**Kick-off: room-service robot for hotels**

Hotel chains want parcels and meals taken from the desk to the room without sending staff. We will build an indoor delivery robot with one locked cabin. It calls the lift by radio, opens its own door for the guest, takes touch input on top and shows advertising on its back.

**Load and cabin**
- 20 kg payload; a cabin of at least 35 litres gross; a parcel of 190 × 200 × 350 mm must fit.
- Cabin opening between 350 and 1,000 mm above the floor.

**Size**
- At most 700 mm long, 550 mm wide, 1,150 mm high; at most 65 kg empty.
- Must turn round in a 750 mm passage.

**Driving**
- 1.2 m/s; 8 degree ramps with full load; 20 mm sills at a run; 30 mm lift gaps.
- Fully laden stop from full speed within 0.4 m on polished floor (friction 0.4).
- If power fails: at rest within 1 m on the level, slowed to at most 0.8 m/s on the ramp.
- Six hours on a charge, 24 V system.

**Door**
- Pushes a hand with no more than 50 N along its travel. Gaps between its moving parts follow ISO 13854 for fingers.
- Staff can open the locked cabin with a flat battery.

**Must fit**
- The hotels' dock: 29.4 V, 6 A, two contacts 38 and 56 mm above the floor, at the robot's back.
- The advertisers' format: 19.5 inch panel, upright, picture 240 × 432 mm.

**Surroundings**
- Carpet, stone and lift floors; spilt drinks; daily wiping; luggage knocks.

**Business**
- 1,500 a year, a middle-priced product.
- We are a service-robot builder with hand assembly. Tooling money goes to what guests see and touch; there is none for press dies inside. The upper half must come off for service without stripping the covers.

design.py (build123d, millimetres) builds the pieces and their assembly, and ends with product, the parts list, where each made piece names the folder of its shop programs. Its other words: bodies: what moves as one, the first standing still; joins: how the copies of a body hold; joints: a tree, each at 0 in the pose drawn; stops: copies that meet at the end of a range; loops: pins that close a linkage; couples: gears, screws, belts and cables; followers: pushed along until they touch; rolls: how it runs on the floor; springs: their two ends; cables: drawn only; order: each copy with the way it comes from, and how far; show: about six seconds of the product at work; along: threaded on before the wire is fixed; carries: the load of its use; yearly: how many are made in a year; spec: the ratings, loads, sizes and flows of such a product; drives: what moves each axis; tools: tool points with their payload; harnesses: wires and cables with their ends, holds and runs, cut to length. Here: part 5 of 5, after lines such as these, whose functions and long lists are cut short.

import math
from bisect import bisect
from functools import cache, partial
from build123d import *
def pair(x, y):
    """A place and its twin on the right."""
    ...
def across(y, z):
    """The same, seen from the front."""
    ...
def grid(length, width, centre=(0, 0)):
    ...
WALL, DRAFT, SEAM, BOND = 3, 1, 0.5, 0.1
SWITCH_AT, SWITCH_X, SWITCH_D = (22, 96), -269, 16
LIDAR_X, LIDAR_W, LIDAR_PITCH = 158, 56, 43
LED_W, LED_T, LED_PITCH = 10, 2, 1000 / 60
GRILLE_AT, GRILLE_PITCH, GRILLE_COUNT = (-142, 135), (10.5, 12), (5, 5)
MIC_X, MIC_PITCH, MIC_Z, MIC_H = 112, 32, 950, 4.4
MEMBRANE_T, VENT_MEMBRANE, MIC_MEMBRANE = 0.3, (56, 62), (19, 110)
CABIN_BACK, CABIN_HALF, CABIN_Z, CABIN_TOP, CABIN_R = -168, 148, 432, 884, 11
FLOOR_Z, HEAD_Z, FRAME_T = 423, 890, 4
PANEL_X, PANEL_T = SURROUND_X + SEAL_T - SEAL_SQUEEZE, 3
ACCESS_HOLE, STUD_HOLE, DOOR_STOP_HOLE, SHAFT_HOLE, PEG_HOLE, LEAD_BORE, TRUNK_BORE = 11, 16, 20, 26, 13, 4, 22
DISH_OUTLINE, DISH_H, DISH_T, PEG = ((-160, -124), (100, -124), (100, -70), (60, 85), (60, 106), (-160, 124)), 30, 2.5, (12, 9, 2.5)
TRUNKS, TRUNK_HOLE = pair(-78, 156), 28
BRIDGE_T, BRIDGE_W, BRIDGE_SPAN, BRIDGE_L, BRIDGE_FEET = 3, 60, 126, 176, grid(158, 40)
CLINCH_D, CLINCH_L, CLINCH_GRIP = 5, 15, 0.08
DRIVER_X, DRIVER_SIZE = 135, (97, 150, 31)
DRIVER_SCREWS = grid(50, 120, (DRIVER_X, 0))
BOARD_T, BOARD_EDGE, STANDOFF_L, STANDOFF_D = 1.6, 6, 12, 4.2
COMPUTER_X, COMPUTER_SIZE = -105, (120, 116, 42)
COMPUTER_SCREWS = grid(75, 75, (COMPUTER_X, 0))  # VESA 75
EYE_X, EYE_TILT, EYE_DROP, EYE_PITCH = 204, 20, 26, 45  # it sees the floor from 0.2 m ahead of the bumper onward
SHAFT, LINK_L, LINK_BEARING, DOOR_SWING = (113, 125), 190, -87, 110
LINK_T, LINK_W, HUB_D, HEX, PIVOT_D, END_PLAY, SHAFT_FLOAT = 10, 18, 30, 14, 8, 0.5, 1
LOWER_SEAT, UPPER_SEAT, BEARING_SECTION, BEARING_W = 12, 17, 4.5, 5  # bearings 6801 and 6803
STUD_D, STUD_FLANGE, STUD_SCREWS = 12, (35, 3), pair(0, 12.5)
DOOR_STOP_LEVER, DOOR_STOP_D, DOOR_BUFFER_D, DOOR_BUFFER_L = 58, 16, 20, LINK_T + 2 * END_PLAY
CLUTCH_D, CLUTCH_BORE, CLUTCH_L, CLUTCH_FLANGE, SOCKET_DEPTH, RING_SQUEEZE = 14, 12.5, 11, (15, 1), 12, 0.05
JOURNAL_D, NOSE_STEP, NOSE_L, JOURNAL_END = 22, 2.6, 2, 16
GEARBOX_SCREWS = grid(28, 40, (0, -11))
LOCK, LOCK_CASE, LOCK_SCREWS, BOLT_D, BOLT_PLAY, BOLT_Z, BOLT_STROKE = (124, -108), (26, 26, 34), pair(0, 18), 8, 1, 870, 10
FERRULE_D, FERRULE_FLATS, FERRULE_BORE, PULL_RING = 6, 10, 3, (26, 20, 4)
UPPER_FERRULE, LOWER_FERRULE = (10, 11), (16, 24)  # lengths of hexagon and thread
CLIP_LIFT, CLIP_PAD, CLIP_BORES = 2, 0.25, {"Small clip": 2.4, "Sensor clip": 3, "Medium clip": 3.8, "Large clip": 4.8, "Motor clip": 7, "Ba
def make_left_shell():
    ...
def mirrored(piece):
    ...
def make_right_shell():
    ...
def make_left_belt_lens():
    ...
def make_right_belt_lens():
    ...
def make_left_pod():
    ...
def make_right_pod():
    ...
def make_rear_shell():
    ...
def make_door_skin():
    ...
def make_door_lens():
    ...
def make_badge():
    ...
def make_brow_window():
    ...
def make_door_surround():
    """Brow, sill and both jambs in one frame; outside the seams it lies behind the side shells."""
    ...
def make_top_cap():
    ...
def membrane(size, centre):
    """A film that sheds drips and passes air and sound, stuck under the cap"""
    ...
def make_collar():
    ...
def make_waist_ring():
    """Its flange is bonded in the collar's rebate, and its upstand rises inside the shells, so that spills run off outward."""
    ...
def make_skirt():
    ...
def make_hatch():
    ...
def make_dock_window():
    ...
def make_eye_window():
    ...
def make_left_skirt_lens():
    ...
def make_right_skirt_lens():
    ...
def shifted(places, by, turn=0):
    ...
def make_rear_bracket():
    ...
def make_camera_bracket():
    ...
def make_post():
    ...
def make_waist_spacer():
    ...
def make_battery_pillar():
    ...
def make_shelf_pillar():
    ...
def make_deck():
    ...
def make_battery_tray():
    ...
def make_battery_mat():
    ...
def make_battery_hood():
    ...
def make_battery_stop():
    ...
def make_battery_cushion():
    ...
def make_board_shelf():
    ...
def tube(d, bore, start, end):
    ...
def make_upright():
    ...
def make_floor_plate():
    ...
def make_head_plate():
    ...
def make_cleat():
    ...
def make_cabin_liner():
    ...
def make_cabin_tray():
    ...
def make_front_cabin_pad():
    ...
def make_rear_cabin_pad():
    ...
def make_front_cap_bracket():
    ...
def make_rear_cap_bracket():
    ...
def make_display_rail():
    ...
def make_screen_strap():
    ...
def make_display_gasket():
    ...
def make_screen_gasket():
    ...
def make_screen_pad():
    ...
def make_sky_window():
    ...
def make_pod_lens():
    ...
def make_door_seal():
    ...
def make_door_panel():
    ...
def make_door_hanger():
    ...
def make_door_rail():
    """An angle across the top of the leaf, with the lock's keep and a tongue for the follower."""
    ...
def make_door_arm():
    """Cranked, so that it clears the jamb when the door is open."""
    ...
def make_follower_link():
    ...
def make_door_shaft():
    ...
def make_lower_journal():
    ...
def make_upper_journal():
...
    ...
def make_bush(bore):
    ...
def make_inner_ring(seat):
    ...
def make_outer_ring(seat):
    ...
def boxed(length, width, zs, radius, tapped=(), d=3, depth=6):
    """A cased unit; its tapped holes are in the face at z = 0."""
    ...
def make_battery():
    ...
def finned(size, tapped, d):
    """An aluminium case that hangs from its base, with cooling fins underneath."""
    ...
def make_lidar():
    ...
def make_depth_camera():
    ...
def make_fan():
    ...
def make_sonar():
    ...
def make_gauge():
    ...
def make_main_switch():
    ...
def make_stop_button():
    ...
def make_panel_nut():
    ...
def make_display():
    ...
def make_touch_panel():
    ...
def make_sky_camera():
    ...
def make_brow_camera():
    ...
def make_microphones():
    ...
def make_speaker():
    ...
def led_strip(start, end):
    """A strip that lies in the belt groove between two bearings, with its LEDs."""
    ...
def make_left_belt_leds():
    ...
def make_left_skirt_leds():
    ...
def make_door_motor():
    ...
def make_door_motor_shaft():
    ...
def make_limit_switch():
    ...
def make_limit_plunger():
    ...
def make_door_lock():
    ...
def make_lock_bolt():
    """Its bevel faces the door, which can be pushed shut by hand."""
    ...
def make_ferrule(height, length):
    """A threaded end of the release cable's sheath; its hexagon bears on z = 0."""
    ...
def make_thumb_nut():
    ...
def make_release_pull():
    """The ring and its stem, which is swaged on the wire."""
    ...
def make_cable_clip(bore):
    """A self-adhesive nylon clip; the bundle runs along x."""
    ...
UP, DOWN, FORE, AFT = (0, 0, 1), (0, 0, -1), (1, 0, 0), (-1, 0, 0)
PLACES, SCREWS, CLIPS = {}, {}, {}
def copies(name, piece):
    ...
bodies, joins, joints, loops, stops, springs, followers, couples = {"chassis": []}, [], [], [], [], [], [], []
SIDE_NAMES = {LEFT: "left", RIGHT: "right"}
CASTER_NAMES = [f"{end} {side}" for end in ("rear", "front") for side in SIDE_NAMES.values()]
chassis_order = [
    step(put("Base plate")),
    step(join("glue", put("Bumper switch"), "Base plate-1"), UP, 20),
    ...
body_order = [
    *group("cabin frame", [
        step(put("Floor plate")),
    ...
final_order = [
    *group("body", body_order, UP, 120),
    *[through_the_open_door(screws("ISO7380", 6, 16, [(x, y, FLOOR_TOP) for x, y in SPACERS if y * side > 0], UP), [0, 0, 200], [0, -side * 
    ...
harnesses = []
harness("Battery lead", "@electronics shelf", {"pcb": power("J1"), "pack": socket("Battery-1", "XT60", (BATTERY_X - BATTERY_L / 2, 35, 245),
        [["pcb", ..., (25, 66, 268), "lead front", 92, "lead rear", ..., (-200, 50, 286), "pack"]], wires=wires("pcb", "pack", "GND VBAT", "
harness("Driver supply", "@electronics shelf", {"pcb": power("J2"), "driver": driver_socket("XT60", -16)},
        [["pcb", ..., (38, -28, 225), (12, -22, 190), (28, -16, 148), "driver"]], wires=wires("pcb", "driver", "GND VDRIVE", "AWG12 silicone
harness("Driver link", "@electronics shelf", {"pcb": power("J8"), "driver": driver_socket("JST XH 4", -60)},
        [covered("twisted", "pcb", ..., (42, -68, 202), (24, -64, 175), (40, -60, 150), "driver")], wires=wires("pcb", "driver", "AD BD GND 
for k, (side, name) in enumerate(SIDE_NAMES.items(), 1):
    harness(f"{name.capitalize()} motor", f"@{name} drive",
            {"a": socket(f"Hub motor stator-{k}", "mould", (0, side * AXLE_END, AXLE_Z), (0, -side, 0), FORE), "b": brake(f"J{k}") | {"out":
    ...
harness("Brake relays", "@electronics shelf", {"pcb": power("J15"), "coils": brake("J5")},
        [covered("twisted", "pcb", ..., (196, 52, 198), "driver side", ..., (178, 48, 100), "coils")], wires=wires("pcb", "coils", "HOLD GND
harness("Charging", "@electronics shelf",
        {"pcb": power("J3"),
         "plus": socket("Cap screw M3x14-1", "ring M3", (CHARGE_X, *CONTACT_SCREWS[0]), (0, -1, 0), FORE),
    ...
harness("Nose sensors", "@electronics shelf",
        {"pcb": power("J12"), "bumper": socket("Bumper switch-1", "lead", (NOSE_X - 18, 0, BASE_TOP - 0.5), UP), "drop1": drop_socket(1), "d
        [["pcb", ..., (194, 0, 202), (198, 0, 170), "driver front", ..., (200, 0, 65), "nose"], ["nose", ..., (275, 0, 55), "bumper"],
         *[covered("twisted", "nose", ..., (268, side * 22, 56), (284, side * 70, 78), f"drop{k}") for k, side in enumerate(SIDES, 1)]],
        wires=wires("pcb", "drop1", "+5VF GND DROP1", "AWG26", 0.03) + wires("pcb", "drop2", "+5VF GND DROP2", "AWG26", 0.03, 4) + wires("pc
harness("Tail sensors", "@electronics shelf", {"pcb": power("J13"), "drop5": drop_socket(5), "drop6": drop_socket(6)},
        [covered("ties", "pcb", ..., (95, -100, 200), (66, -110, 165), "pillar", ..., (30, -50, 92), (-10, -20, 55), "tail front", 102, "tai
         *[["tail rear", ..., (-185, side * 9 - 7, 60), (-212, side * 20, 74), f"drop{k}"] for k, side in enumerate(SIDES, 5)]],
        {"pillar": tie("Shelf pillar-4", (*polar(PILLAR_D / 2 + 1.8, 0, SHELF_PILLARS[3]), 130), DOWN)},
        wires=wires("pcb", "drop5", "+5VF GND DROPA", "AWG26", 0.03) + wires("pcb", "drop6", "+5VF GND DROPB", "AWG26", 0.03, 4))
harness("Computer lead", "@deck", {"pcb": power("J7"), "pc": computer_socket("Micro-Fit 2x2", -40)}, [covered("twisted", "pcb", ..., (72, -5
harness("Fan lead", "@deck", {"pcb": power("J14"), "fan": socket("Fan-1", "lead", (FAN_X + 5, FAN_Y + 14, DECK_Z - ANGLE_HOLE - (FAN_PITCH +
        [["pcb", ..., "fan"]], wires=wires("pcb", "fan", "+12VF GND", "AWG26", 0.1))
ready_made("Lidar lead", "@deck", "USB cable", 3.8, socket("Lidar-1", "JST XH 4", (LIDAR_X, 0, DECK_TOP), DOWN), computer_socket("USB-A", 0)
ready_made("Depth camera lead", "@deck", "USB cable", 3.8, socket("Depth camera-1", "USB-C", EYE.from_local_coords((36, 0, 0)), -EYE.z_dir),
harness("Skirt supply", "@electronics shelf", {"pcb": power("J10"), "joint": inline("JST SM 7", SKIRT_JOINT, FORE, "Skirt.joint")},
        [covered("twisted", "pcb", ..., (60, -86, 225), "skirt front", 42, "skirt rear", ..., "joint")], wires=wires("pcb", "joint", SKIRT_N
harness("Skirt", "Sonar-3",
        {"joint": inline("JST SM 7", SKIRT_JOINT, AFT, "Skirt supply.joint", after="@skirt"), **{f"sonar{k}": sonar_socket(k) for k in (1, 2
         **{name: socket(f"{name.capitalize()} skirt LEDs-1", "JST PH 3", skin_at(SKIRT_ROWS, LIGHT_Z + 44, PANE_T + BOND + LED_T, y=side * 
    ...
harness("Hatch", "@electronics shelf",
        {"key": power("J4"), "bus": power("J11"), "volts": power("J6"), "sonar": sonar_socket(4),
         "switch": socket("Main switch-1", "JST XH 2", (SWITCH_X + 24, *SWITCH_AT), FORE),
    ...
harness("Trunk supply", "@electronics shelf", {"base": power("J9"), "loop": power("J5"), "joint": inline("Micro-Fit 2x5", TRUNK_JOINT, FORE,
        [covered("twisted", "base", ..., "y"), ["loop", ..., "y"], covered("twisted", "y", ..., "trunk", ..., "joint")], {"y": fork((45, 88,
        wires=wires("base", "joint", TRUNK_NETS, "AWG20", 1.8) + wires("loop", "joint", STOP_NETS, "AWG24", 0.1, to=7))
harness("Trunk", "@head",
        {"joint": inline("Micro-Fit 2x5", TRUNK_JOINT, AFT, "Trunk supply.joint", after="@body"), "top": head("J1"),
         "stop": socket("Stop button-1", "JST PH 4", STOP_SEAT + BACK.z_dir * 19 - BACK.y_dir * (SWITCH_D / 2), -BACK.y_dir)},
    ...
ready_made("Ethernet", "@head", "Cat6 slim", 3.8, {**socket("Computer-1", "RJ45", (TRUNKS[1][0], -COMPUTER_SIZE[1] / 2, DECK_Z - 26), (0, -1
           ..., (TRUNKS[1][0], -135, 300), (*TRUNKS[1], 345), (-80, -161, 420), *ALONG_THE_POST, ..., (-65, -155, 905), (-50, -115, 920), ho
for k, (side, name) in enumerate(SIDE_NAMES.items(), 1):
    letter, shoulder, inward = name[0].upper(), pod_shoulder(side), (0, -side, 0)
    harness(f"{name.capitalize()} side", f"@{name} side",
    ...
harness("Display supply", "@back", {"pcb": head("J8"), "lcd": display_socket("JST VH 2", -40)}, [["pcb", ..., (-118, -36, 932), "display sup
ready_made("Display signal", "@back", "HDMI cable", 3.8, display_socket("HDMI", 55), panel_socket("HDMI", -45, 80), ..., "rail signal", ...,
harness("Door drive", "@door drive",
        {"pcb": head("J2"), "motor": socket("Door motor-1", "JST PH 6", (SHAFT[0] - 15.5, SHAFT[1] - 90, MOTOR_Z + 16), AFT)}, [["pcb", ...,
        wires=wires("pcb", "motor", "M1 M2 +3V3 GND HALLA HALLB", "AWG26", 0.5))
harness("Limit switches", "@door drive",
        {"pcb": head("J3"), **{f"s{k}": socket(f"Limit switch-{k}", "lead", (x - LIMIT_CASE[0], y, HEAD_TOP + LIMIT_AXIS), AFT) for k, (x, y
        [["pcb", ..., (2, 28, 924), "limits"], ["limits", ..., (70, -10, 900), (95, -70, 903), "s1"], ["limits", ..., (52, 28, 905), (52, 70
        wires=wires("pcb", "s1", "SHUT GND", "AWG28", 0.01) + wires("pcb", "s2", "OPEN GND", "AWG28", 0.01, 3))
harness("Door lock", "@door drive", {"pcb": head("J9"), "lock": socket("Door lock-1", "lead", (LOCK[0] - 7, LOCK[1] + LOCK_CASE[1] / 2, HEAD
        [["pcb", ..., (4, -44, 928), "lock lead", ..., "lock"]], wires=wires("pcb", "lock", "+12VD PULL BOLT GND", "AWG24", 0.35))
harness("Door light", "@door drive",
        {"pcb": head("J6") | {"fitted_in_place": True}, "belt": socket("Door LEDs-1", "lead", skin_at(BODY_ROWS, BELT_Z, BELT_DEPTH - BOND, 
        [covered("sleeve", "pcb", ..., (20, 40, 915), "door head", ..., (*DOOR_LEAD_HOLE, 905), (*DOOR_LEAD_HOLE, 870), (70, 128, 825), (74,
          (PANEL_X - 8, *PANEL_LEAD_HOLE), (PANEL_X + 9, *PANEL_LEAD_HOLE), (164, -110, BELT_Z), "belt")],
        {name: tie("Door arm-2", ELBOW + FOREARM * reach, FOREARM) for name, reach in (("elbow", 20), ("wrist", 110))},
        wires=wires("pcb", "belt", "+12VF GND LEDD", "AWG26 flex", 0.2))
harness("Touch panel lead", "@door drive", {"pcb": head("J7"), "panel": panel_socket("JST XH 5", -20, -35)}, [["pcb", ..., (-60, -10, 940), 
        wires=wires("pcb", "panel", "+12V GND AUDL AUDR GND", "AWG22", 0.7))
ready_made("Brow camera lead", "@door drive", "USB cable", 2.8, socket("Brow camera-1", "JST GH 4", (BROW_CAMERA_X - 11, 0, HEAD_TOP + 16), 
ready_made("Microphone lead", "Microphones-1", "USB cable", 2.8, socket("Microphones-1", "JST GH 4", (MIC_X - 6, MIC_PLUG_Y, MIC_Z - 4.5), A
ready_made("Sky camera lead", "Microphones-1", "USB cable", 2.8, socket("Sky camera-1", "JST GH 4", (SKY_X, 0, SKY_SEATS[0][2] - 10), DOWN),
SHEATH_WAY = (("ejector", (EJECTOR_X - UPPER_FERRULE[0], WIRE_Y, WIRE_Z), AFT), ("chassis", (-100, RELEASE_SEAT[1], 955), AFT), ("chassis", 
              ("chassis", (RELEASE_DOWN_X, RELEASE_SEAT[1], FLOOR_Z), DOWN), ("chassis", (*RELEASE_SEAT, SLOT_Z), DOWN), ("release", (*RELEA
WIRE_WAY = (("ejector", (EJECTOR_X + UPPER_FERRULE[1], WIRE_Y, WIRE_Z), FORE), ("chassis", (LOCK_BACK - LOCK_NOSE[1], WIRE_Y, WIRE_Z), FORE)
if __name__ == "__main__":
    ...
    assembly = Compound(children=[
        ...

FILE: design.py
        *copies("Pin clip", make_e_clip()),  # Pin clip
        *copies("Battery pillar", make_battery_pillar()),  # Battery pillar
        *copies("Shelf pillar", make_shelf_pillar()),  # Shelf pillar
        *copies("Post", make_post()),  # Post
        *copies("Battery tray", make_battery_tray()),  # Battery tray
        *copies("Battery mat", make_battery_mat()),  # Battery mat
        *copies("Battery", make_battery()),  # Battery
        *copies("Battery hood", make_battery_hood()),  # Battery hood
        *copies("Battery stop", make_battery_stop()),  # Battery stop
        *copies("Battery cushion", make_battery_cushion()),  # Battery cushion
        *copies("Battery clip", make_cable_clip(CLIP_BORES["Battery clip"])),  # Battery clip
        *copies("Release pull", make_release_pull()),  # Release pull
        *copies("Lower ferrule", make_ferrule(*LOWER_FERRULE)),  # Lower ferrule
        *copies("Thumb nut", make_thumb_nut()),  # Thumb nut
        *copies("Board shelf", make_board_shelf()),  # Board shelf
        *copies("Standoff", tube(STANDOFF_D, 3, 0, STANDOFF_L)),  # Standoff
        *copies("Power board", make_power_board()),  # Power board
        *copies("Servo driver", finned(DRIVER_SIZE, shifted(DRIVER_SCREWS, (-DRIVER_X, 0)), 3)),  # Servo driver
        *copies("Deck", make_deck()),  # Deck
        *copies("Trunk grommet", make_grommet(TRUNK_HOLE, FRAME_T, TRUNK_BORE)),  # Trunk grommet
        *copies("Waist spacer", make_waist_spacer()),  # Waist spacer
        *copies("Lidar", make_lidar()),  # Lidar
        *copies("Computer", finned(COMPUTER_SIZE, shifted(COMPUTER_SCREWS, (-COMPUTER_X, 0)), 4)),  # Computer
        *copies("Depth camera", make_depth_camera()),  # Depth camera
        *copies("Camera bracket", make_camera_bracket()),  # Camera bracket
        *copies("Fan", make_fan()),  # Fan
        *copies("Lock nut M4", make_lock_nut(4, 7, 3.2, 5)),  # Lock nut M4
        *copies("Skirt", make_skirt()),  # Skirt
        *copies("Left skirt lens", make_left_skirt_lens()),  # Left skirt lens
        *copies("Right skirt lens", make_right_skirt_lens()),  # Right skirt lens
        *copies("Eye window", make_eye_window()),  # Eye window
        *copies("Left skirt LEDs", make_left_skirt_leds()),  # Left skirt LEDs
        *copies("Right skirt LEDs", mirrored(make_left_skirt_leds())),  # Right skirt LEDs
        *copies("Sonar", make_sonar()),  # Sonar
        *copies("Battery gauge", make_gauge()),  # Battery gauge
        *copies("Collar", make_collar()),  # Collar
        *copies("Waist ring", make_waist_ring()),  # Waist ring
        *copies("Floor plate", make_floor_plate()),  # Floor plate
        *copies("Front cabin pad", make_front_cabin_pad()),  # Front cabin pad
        *copies("Rear cabin pad", make_rear_cabin_pad()),  # Rear cabin pad
        *copies("Upright", make_upright()),  # Upright
        *copies("Lower cup", make_lower_cup()),  # Lower cup
        *copies("Lower bearing outer ring", make_outer_ring(LOWER_SEAT)),  # Lower bearing outer ring
        *copies("Lower bearing inner ring", make_inner_ring(LOWER_SEAT)),  # Lower bearing inner ring
        *copies("Cleat", make_cleat()),  # Cleat
        *copies("Rear bracket", make_rear_bracket()),  # Rear bracket
        *copies("Head plate", make_head_plate()),  # Head plate
        *copies("Head grommet", make_grommet(ACCESS_HOLE, FRAME_T, LEAD_BORE)),  # Head grommet
        *copies("Small clip", make_cable_clip(CLIP_BORES["Small clip"])),  # Small clip
        *copies("Head board", make_head_board()),  # Head board
        *copies("Brow camera", make_brow_camera()),  # Brow camera
        *copies("Front cap bracket", make_front_cap_bracket()),  # Front cap bracket
        *copies("Rear cap bracket", make_rear_cap_bracket()),  # Rear cap bracket
        *copies("Left shell", make_left_shell()),  # Left shell
        *copies("Left pod", make_left_pod()),  # Left pod
        *copies("Left belt LEDs", make_left_belt_leds()),  # Left belt LEDs
        *copies("Left belt lens", make_left_belt_lens()),  # Left belt lens
        *copies("Speaker", make_speaker()),  # Speaker
        *copies("Pod lens", make_pod_lens()),  # Pod lens
        *copies("Pod LEDs", boxed(4 * LED_PITCH, LED_W, (0, LED_T), 0)),  # Pod LEDs
        *copies("Right shell", make_right_shell()),  # Right shell
        *copies("Right pod", make_right_pod()),  # Right pod
        *copies("Right belt LEDs", mirrored(make_left_belt_leds())),  # Right belt LEDs
        *copies("Right belt lens", make_right_belt_lens()),  # Right belt lens
        *copies("Rear shell", make_rear_shell()),  # Rear shell
        *copies("Display", make_display()),  # Display
        *copies("Display gasket", make_display_gasket()),  # Display gasket
        *copies("Screen gasket", make_screen_gasket()),  # Screen gasket
        *copies("Screen pad", make_screen_pad()),  # Screen pad
        *copies("Display rail", make_display_rail()),  # Display rail
        *copies("Stop button", make_stop_button()),  # Stop button
        *copies("Panel nut", make_panel_nut()),  # Panel nut
        *copies("Cabin liner", make_cabin_liner()),  # Cabin liner
        *copies("Cabin tray", make_cabin_tray()),  # Cabin tray
        *copies("Blanking plug", make_grommet(ACCESS_HOLE, WALL)),  # Blanking plug

        *copies("Liner grommet", make_grommet(ACCESS_HOLE, WALL, LEAD_BORE)),  # Liner grommet
        *copies("Stud grommet", make_grommet(STUD_HOLE, WALL, STUD_D)),  # Stud grommet
        *copies("Bolt grommet", make_grommet(ACCESS_HOLE, WALL, BOLT_D + 0.5)),  # Bolt grommet
        *copies("Door surround", make_door_surround()),  # Door surround
        *copies("Brow window", make_brow_window()),  # Brow window
        *copies("Door seal", make_door_seal()),  # Door seal
        *copies("Shaft seal", make_grommet(SHAFT_HOLE, WALL, JOURNAL_D + 0.1)),  # Shaft seal
        *copies("Door panel", make_door_panel()),  # Door panel
        *copies("Panel grommet", make_grommet(ACCESS_HOLE, PANEL_T, LEAD_BORE)),  # Panel grommet
        *copies("Door hanger", make_door_hanger()),  # Door hanger
        *copies("Door rail", make_door_rail()),  # Door rail
        *copies("Door skin", make_door_skin()),  # Door skin
        *copies("Door LEDs", led_strip(-42.5, 42.5)),  # Door LEDs
        *copies("Door lens", make_door_lens()),  # Door lens
        *copies("Badge", make_badge()),  # Badge
        *copies("Door arm", make_door_arm()),  # Door arm
        *copies("Link bush", make_bush(PIVOT_D)),  # Link bush
        *copies("Pivot pin", make_pivot_pin()),  # Pivot pin
        *copies("Follower link", make_follower_link()),  # Follower link
        *copies("Arm spacer", make_arm_spacer()),  # Arm spacer
        *copies("Door shaft", make_door_shaft()),  # Door shaft
        *copies("Lower journal", make_lower_journal()),  # Lower journal
        *copies("Upper journal", make_upper_journal()),  # Upper journal
        *copies("Tolerance ring", tube(CLUTCH_D + RING_SQUEEZE, CLUTCH_BORE - RING_SQUEEZE, 1 - CLUTCH_L, 0)),  # Tolerance ring
        *copies("Clutch hub", make_clutch_hub()),  # Clutch hub
        *copies("Upper cup", make_upper_cup()),  # Upper cup
        *copies("Upper bearing outer ring", make_outer_ring(UPPER_SEAT)),  # Upper bearing outer ring
        *copies("Upper bearing inner ring", make_inner_ring(UPPER_SEAT)),  # Upper bearing inner ring
        *copies("Follower stud", make_follower_stud()),  # Follower stud
        *copies("Door stop", make_door_stop()),  # Door stop
        *copies("Door buffer", make_door_buffer()),  # Door buffer
        *copies("Stop grommet", make_grommet(DOOR_STOP_HOLE, WALL, DOOR_STOP_D)),  # Stop grommet
        *copies("Limit cam", make_limit_cam()),  # Limit cam
        *copies("Motor mount", make_motor_mount()),  # Motor mount
        *copies("Limit plunger", make_limit_plunger()),  # Limit plunger
        *copies("Limit switch", make_limit_switch()),  # Limit switch
        *copies("Door lock", make_door_lock()),  # Door lock
        *copies("Lock bolt", make_lock_bolt()),  # Lock bolt
        *copies("Ejector", make_ejector()),  # Ejector
        *copies("Return spring", make_return_spring()),  # Return spring
        *copies("Upper ferrule", make_ferrule(*UPPER_FERRULE)),  # Upper ferrule
        *copies("Lock nut M6", make_lock_nut(6, 10, 5.2, 7)),  # Lock nut M6
        *copies("Door motor", make_door_motor()),  # Door motor
        *copies("Door motor shaft", make_door_motor_shaft()),  # Door motor shaft
        *copies("Set screw", make_set_screw()),  # Set screw
        *copies("Top cap", make_top_cap()),  # Top cap
        *copies("Sky window", make_sky_window()),  # Sky window
        *copies("Left vent membrane", membrane(VENT_MEMBRANE, GRILLE_AT)),  # Left vent membrane
        *copies("Right vent membrane", mirrored(membrane(VENT_MEMBRANE, GRILLE_AT))),  # Right vent membrane
        *copies("Microphone membrane", membrane(MIC_MEMBRANE, (MIC_X, 0))),  # Microphone membrane
        *copies("Touch panel", make_touch_panel()),  # Touch panel
        *copies("Screen strap", make_screen_strap()),  # Screen strap
        *copies("Sky camera", make_sky_camera()),  # Sky camera
        *copies("Microphones", make_microphones()),  # Microphones
        *copies("Hatch", make_hatch()),  # Hatch
        *copies("Dock window", make_dock_window()),  # Dock window
        *copies("Dock receiver", boxed(20, 12, (0, 10), 1)),  # Dock receiver
        *copies("Main switch", make_main_switch()),  # Main switch
        *copies("Button screw M3x10", make_screw("ISO7380", 3, 10)),  # Button screw M3x10
        *copies("Button screw M3x5", make_screw("ISO7380", 3, 5)),  # Button screw M3x5
        *copies("Button screw M3x6", make_screw("ISO7380", 3, 6)),  # Button screw M3x6
        *copies("Button screw M3x8", make_screw("ISO7380", 3, 8)),  # Button screw M3x8
        *copies("Button screw M4x10", make_screw("ISO7380", 4, 10)),  # Button screw M4x10
        *copies("Button screw M4x16", make_screw("ISO7380", 4, 16)),  # Button screw M4x16
        *copies("Button screw M4x18", make_screw("ISO7380", 4, 18)),  # Button screw M4x18
        *copies("Button screw M4x20", make_screw("ISO7380", 4, 20)),  # Button screw M4x20
        *copies("Button screw M4x6", make_screw("ISO7380", 4, 6)),  # Button screw M4x6
        *copies("Button screw M4x8", make_screw("ISO7380", 4, 8)),  # Button screw M4x8
        *copies("Button screw M5x12", make_screw("ISO7380", 5, 12)),  # Button screw M5x12
        *copies("Button screw M6x16", make_screw("ISO7380", 6, 16)),  # Button screw M6x16
        *copies("Cap screw M2.5x8", make_screw("ISO4762", 2.5, 8)),  # Cap screw M2.5x8
        *copies("Cap screw M3x14", make_screw("ISO4762", 3, 14)),  # Cap screw M3x14
        *copies("Cap screw M4x16", make_screw("ISO4762", 4, 16)),  # Cap screw M4x16
        *copies("Cap screw M5x12", make_screw("ISO4762", 5, 12)),  # Cap screw M5x12
        *copies("Cap screw M5x8", make_screw("ISO4762", 5, 8)),  # Cap screw M5x8
        *copies("Cap screw M6x20", make_screw("ISO4762", 6, 20)),  # Cap screw M6x20
        *copies("Cap screw M6x45", make_screw("ISO4762", 6, 45)),  # Cap screw M6x45
        *copies("Tapping screw 2.9x9.5", make_screw("TAPPING", 2.9, 9.5)),  # Tapping screw 2.9x9.5
        *copies("Tapping screw 4.2x13", make_screw("TAPPING", 4.2, 13)),  # Tapping screw 4.2x13
        *copies("Tapping screw 4.2x30", make_screw("TAPPING", 4.2, 30)),  # Tapping screw 4.2x30
    ])


# ======== The product ========
def made(material, finish, *names, **more):
    return {name: {"folder": name.lower().replace(" ", "_"), "material": material, "finish": finish, **more} for name in names}


def bought(what, material, finish, grams, **more):
    return {"bought": what, "material": material, "finish": finish, "grams": grams, **more}


def tapped(places, d, pitch, start, end):
    return [{"male": False, "d": d, "pitch": pitch, "from": [x, y, start], "to": [x, y, end]} for x, y in places]


def threaded(d, pitch, length):
    return [{"male": True, "d": d, "pitch": pitch, "from": [0, 0, 0], "to": [0, 0, -length]}]


WHITE, LIT, SMOKED, BLACK = "#eceaee plastic", "#3fdcec plastic", "#15171a plastic", "black plastic"
HUB_MOTOR = "5.5 inch hub servo motor 24 V 150 W, 5 N m, with tyre, Hall sensors and 1024-line encoder"
CASTER = "plate castor 75 x 32 mm, 50 kg, ball race, polyurethane wheel"
DAMPER = "oil damper 125 mm between eyes, with screwed spring seats"
DOOR_MOTOR = "worm gear motor 24 V 10 W, 500:1, 3 N m, self-locking, with Hall encoder"
LIMIT_SWITCH = "door switch 30 V 0.1 A with leads, sprung plunger, trips at 1.5 of 6 mm"
DOOR_LOCK = "solenoid latch 12 V 4 W, spring-locked, 8 mm keyed bolt, 10 mm stroke, 5 N, with bolt switch and an inlet for a release wire"
RELEASE_CABLE = "Bowden pull cable 5 mm, 0.8 m, 35 mm stroke, with ring, M6 ferrule and knurled nut"
LEDS = "addressable LED strip 12 V with logic-level input, 60 LEDs a metre, self-adhesive, "
PANEL_THREAD = threaded(SWITCH_D, 1, 24)

product = {
    "name": "Hotel delivery robot",
    "yearly": 1500,
    "pieces": {
        **made("ABS", WHITE, "Left shell", "Right shell", "Rear shell", "Door skin", "Door surround", "Left pod", "Right pod", "Collar", "Waist ring", "Skirt", "Hatch"),
        **made("ABS", "light grey plastic", "Cabin liner", "Cabin tray"),
        **made("PC-ABS", "#3c3b40 plastic", "Top cap"),
        **made("PC", LIT, "Left belt lens", "Right belt lens", "Door lens", "Left skirt lens", "Right skirt lens"),
        **made("PC", SMOKED, "Badge", "Brow window", "Dock window", "Eye window"),
        **made("acrylic", LIT, "Pod lens"),
        **made("acrylic", SMOKED, "Sky window"),
        **made("rubber EPDM", "black rubber", "Bumper", "Stop roll", "Door buffer", "Battery mat", "Front cabin pad", "Rear cabin pad"),
        **made("foam", "black rubber", "Door seal", "Battery cushion", "Display gasket", "Screen gasket", "Screen pad"),
        **made("mild steel S235", "black paint", "Base plate", "Caster bridge", "Battery tray", "Battery hood"),
        **made("mild steel S235", "zinc steel", "Deck", "Cheek", "Axle clamp", "Door hanger", "Door rail", "Ejector", "Motor mount", "Angle bracket", "Battery stop", "Camera bracket", "Rear bracket", "Front cap bracket", "Rear cap bracket", "Screen strap"),
        **made("aluminium 5052-H32", "aluminium", "Floor plate", "Head plate", "Board shelf", "Door panel", "Display rail"),
        **made("aluminium 6061-T6", "aluminium", "Post", "Battery pillar", "Shelf pillar", "Swing arm", "Riser", "Caster beam", "Cheek foot", "Cleat", "Door arm", "Follower link", "Arm spacer", "Lower cup", "Upper cup", "Limit cam"),
        **made("aluminium 6063-T6", "aluminium", "Upright"),
        **made("free-cutting steel 11SMnPb30", "zinc steel", "Waist spacer", "Suspension pin", "Door shaft", "Lower journal", "Upper journal", "Pivot pin", "Follower stud", "Door stop"),
        **made("alloy steel 42CrMo4", "blackened steel", "Clutch hub"),
        **made("spring steel", "blackened steel", "Spring", "Return spring"),
        **made("acetal (POM)", BLACK, "Charging block"),
        **made("brass C360", "nickel", "Charging strip"),
        **made("FR4", "green plastic", "Power board", "Head board", "Brake board"),
        **{name: {"bought": size} for name, size in SCREWS.items()},
        "Set screw": {"bought": "ISO4026 M3x4"},
        "Lock nut M4": {"bought": "ISO10511 M4"},
        "Lock nut M5": {"bought": "ISO7040 M5"},
        "Lock nut M6": {"bought": "ISO7040 M6"},
        "Pin clip": {"bought": "DIN6799 8"},
        "Damper pin": {"bought": "ISO2338 8x30"},
        "Standoff": {"bought": "STANDOFF M3x12"},
        "Buffer": {"bought": "FOOT 12x8"},
        **{f"{end} bearing {race} ring": {"bought": size} for end, size in (("Lower", "BEARING 6801"), ("Upper", "BEARING 6803")) for race in ("inner", "outer")},
        "Tolerance ring": bought("tolerance ring 14 x 10, slips at 6 N m", "spring steel", "steel", 1),
        "Tab sleeve": bought("flanged spacer sleeve 4.5 x 6 x 2.7", "steel", "zinc steel", 0.9),
        "Contact sleeve": bought("round spacer 3.2 x 4.5 x 9", "brass", "nickel", 0.6),
        "Clinch stud": bought("flush-head clinch stud M5 x 15 with knurled neck", "steel", "zinc steel", 2.3, threads=[{"male": True, "d": CLINCH_D, "pitch": 0.8, "from": [0, 0, -BRIDGE_T - 0.5], "to": [0, 0, -CLINCH_L]}]),
        **{f"{side} vent membrane": bought("self-adhesive water-repellent polyester vent membrane 56 x 62", "PET", BLACK, 1.2) for side in ("Left", "Right")},
        "Microphone membrane": bought("self-adhesive water-repellent polyester acoustic membrane 19 x 110", "PET", BLACK, 0.8),
        **{name: bought(what, "rubber EPDM", "black rubber", grams) for name, what, grams in (
            ("Blanking plug", "blind grommet for an 11 mm hole, 3 mm wall", 0.6),
            ("Panel grommet", "grommet 4 x 11, 3 mm wall", 0.5),
            ("Bolt grommet", "grommet 8.5 x 11, 3 mm wall", 0.3),
            ("Shaft seal", "wiper grommet 22 x 26, 3 mm wall", 1.1),
            ("Liner grommet", "grommet 4 x 11, 3 mm wall", 0.5),
            ("Head grommet", "grommet 4 x 11, 4 mm wall", 0.6),
            ("Stud grommet", "grommet 12 x 16, 3 mm wall", 0.6),
            ("Stop grommet", "grommet 16 x 20, 3 mm wall", 0.8),
            ("Trunk grommet", "grommet 22 x 28, 4 mm wall", 1.8))},
        **{name: bought(f"self-adhesive nylon cable clip {bore} mm", "PA6", "white plastic", 0.5) for name, bore in CLIP_BORES.items()},
        "Arm bush": bought("flanged polymer plain bearing 10 x 12 x 10", "acetal (POM)", "dark grey plastic", 1),
        "Link bush": bought("flanged polymer plain bearing 8 x 10 x 10", "acetal (POM)", "dark grey plastic", 1),
        "Hub motor stator": bought(HUB_MOTOR, "steel", "steel", 1500),
        "Hub motor rotor": bought(HUB_MOTOR, "aluminium", "aluminium", 1200),
        "Hub motor tyre": bought(HUB_MOTOR, "rubber", "black rubber", 260),
        "Caster plate": bought(CASTER, "steel", "zinc steel", 70),
        "Caster fork": bought(CASTER, "steel", "zinc steel", 180),
        "Caster wheel": bought(CASTER, "polyurethane", "dark grey plastic", 135),
        "Damper body": bought(DAMPER, "aluminium", "black paint", 70),
        "Damper rod": bought(DAMPER, "steel", "chrome", 65),
        "Door motor": bought(DOOR_MOTOR, "steel", "zinc steel", 330, threads=tapped(GEARBOX_SCREWS, 4, 0.7, 0, 8)),
        "Door motor shaft": bought(DOOR_MOTOR, "steel", "steel", 35),
        "Limit switch": bought(LIMIT_SWITCH, "PBT", BLACK, 4),
        "Limit plunger": bought(LIMIT_SWITCH, "acetal (POM)", "#c0281e plastic", 0.6),
        "Door lock": bought(DOOR_LOCK, "steel", "zinc steel", 120),
        "Lock bolt": bought(DOOR_LOCK, "steel", "nickel", 15),
        "Release pull": bought(RELEASE_CABLE, "steel", "zinc steel", 9),
        "Lower ferrule": bought(RELEASE_CABLE, "steel", "zinc steel", 10, threads=threaded(FERRULE_D, 1, LOWER_FERRULE[1])),
        "Thumb nut": bought(RELEASE_CABLE, "aluminium", "aluminium", 12, threads=tapped([(0, 0)], FERRULE_D, 1, 0, -14)),
        "Upper ferrule": bought("M6 ferrule for a 5 mm Bowden sheath", "steel", "zinc steel", 8, threads=threaded(FERRULE_D, 1, UPPER_FERRULE[1])),
        "Battery": bought("lithium battery pack 24 V 30 Ah with XT60 socket; its protection board (BMS) reports current, charge and temperature over RS485", "PVC", "#2a62c9 plastic", 6000),
        "Servo driver": bought("twin hub servo driver 24 V, 2 x 15 A, RS485, with quick-stop input", "aluminium", "black paint", 430, threads=tapped(shifted(DRIVER_SCREWS, (-DRIVER_X, 0)), 3, 0.5, 0, -8)),
        "Computer": bought("fanless navigation computer 12 V 15 W", "aluminium", "dark grey paint", 750, threads=tapped(shifted(COMPUTER_SCREWS, (-COMPUTER_X, 0)), 4, 0.7, 0, -8)),
        "Lidar": bought("time-of-flight lidar 5 V 1.5 W, 12 m, USB", "PC", BLACK, 110, threads=tapped(grid(LIDAR_PITCH, LIDAR_PITCH), 2.5, 0.45, 0, 6)),
        "Depth camera": bought("stereo depth camera 5 V 2 W, USB", "aluminium", "aluminium", 75, threads=tapped(across(EYE_PITCH / 2, 0), 3, 0.5, 0, 6)),
        "Fan": bought("fan 50 x 10, 12 V 1 W", "PBT", BLACK, 20),
        "Drop sensor": bought("infrared drop sensor 5 V 0.1 W", "ABS", BLACK, 5),
        "Bumper switch": bought("self-adhesive ribbon switch 30 V, 1.6 m, with 8k2 end resistor", "PVC", "yellow plastic", 32),
        "Sonar": bought("ultrasonic sensor 5 V 0.1 W, RS485, in a 20 mm rubber sleeve", "rubber", "light grey plastic", 12),
        "Dock receiver": bought("infrared docking receiver 5 V 0.05 W", "ABS", BLACK, 4),
        "Battery gauge": bought("snap-in battery gauge 24 V 0.1 W", "ABS", "#3b3f86 plastic", 15),
        "Main switch": bought("latching push switch 16 mm, 36 V 2 A", "stainless steel", "stainless steel", 16, threads=PANEL_THREAD),
        "Stop button": bought("emergency stop button 16 mm, latching, two break contacts 30 V 2 A", "PA6", "#c0281e plastic", 20, threads=PANEL_THREAD),
        "Panel nut": bought("panel nut M16x1", "brass", "nickel", 3, threads=tapped([(0, 0)], SWITCH_D, 1, 0, 3)),
        "Display": bought("open-frame LCD 19.5 inch, 12 V 15 W, HDMI", "glass", "#7690e6 plastic", 2300),
        "Touch panel": bought("Android touch panel 9 inch, 12 V 8 W, with Wi-Fi, 4G and their aerials", "glass", "#86b0ea plastic", 650),
        "Sky camera": bought("ceiling marker camera 5 V 0.5 W, USB", "ABS", BLACK, 12),
        "Brow camera": bought("camera 5 V 0.5 W, USB", "ABS", BLACK, 25, threads=tapped(pair(0, 9), 3, 0.5, 0, 6)),
        "Microphones": bought("six-microphone array 5 V 0.3 W, USB", "FR4", "green plastic", 10),
        "Speaker": bought("cased speaker 32 mm, 4 ohm 3 W, with adhesive gasket", "ABS", BLACK, 35),
        "Left belt LEDs": bought(LEDS + "350 mm, 2 W", "PET", "white plastic", 6),
        "Right belt LEDs": bought(LEDS + "350 mm, 2 W", "PET", "white plastic", 6),
        "Door LEDs": bought(LEDS + "320 mm, 2 W", "PET", "white plastic", 6),
        "Left skirt LEDs": bought(LEDS + "100 mm, 0.6 W", "PET", "white plastic", 2),
        "Right skirt LEDs": bought(LEDS + "100 mm, 0.6 W", "PET", "white plastic", 2),
        "Pod LEDs": bought(LEDS + "67 mm, 0.4 W", "PET", "white plastic", 1.5),
    },
    "bodies": bodies,
    "joins": joins,
    "joints": joints,
    "loops": loops,
    "stops": stops,
    "springs": springs,
    "followers": followers,
    "couples": couples,
    "drives": [
        *[{"joint": f"{name} wheel", "by": [f"Hub motor stator-{k}", f"Hub motor rotor-{k}"], "rated": 5, "peak": 9, "speed": 984} for k, name in enumerate(SIDE_NAMES.values(), 1)],
        {"joint": "door", "by": ["Door motor-1", "Door motor shaft-1"], "rated": 3, "peak": 4, "speed": 45},  # the worm holds the door in any place with the power off
        {"joint": "lock", "by": ["Door lock-1", "Lock bolt-1"], "rated": 5, "peak": 5, "speed": 100},
    ],
    "rolls": {"along": list(FORE), "wheels": [
        *[[f"{name} wheel", f"Hub motor tyre-{k}"] for k, name in enumerate(SIDE_NAMES.values(), 1)],
        *[[f"{name} caster", f"Caster wheel-{k}"] for k, name in enumerate(CASTER_NAMES, 1)],
    ]},
    "tools": [{"on": "Cabin tray-1", "at": [-20, 0, CABIN_Z + 3 + DISH_T], "payload_kg": 20}],
    "carries": [{"on": ["Cabin tray-1"], "newtons": 200}],
    "order": chassis_order + final_order,
    "harnesses": harnesses,
    "cables": [{"d": d, "finish": finish, "through": [[on, list(at), list(way)] for on, at, way in route]} for d, finish, route in ((5, "#c0281e plastic", SHEATH_WAY), (1.5, "steel", WIRE_WAY))],
    "show": [
        {"light": True, "seconds": 0.3},
        {"move": {"roll": 600}, "seconds": 1.5},
        {"move": {"lock": BOLT_STROKE}, "seconds": 0.2},
        {"move": {"door": DOOR_SWING}, "seconds": 2.5},
        {"move": {"door": 0}, "seconds": 2.5},
        {"move": {"lock": 0}, "seconds": 0.2},
        {"move": {"roll": 1000}, "seconds": 1},
    ],
    "spec": {
        "grams": 55000,
        "size": [608, 499, 1004],
        "volts": 24,
        "run_hours": 6,
    },
}
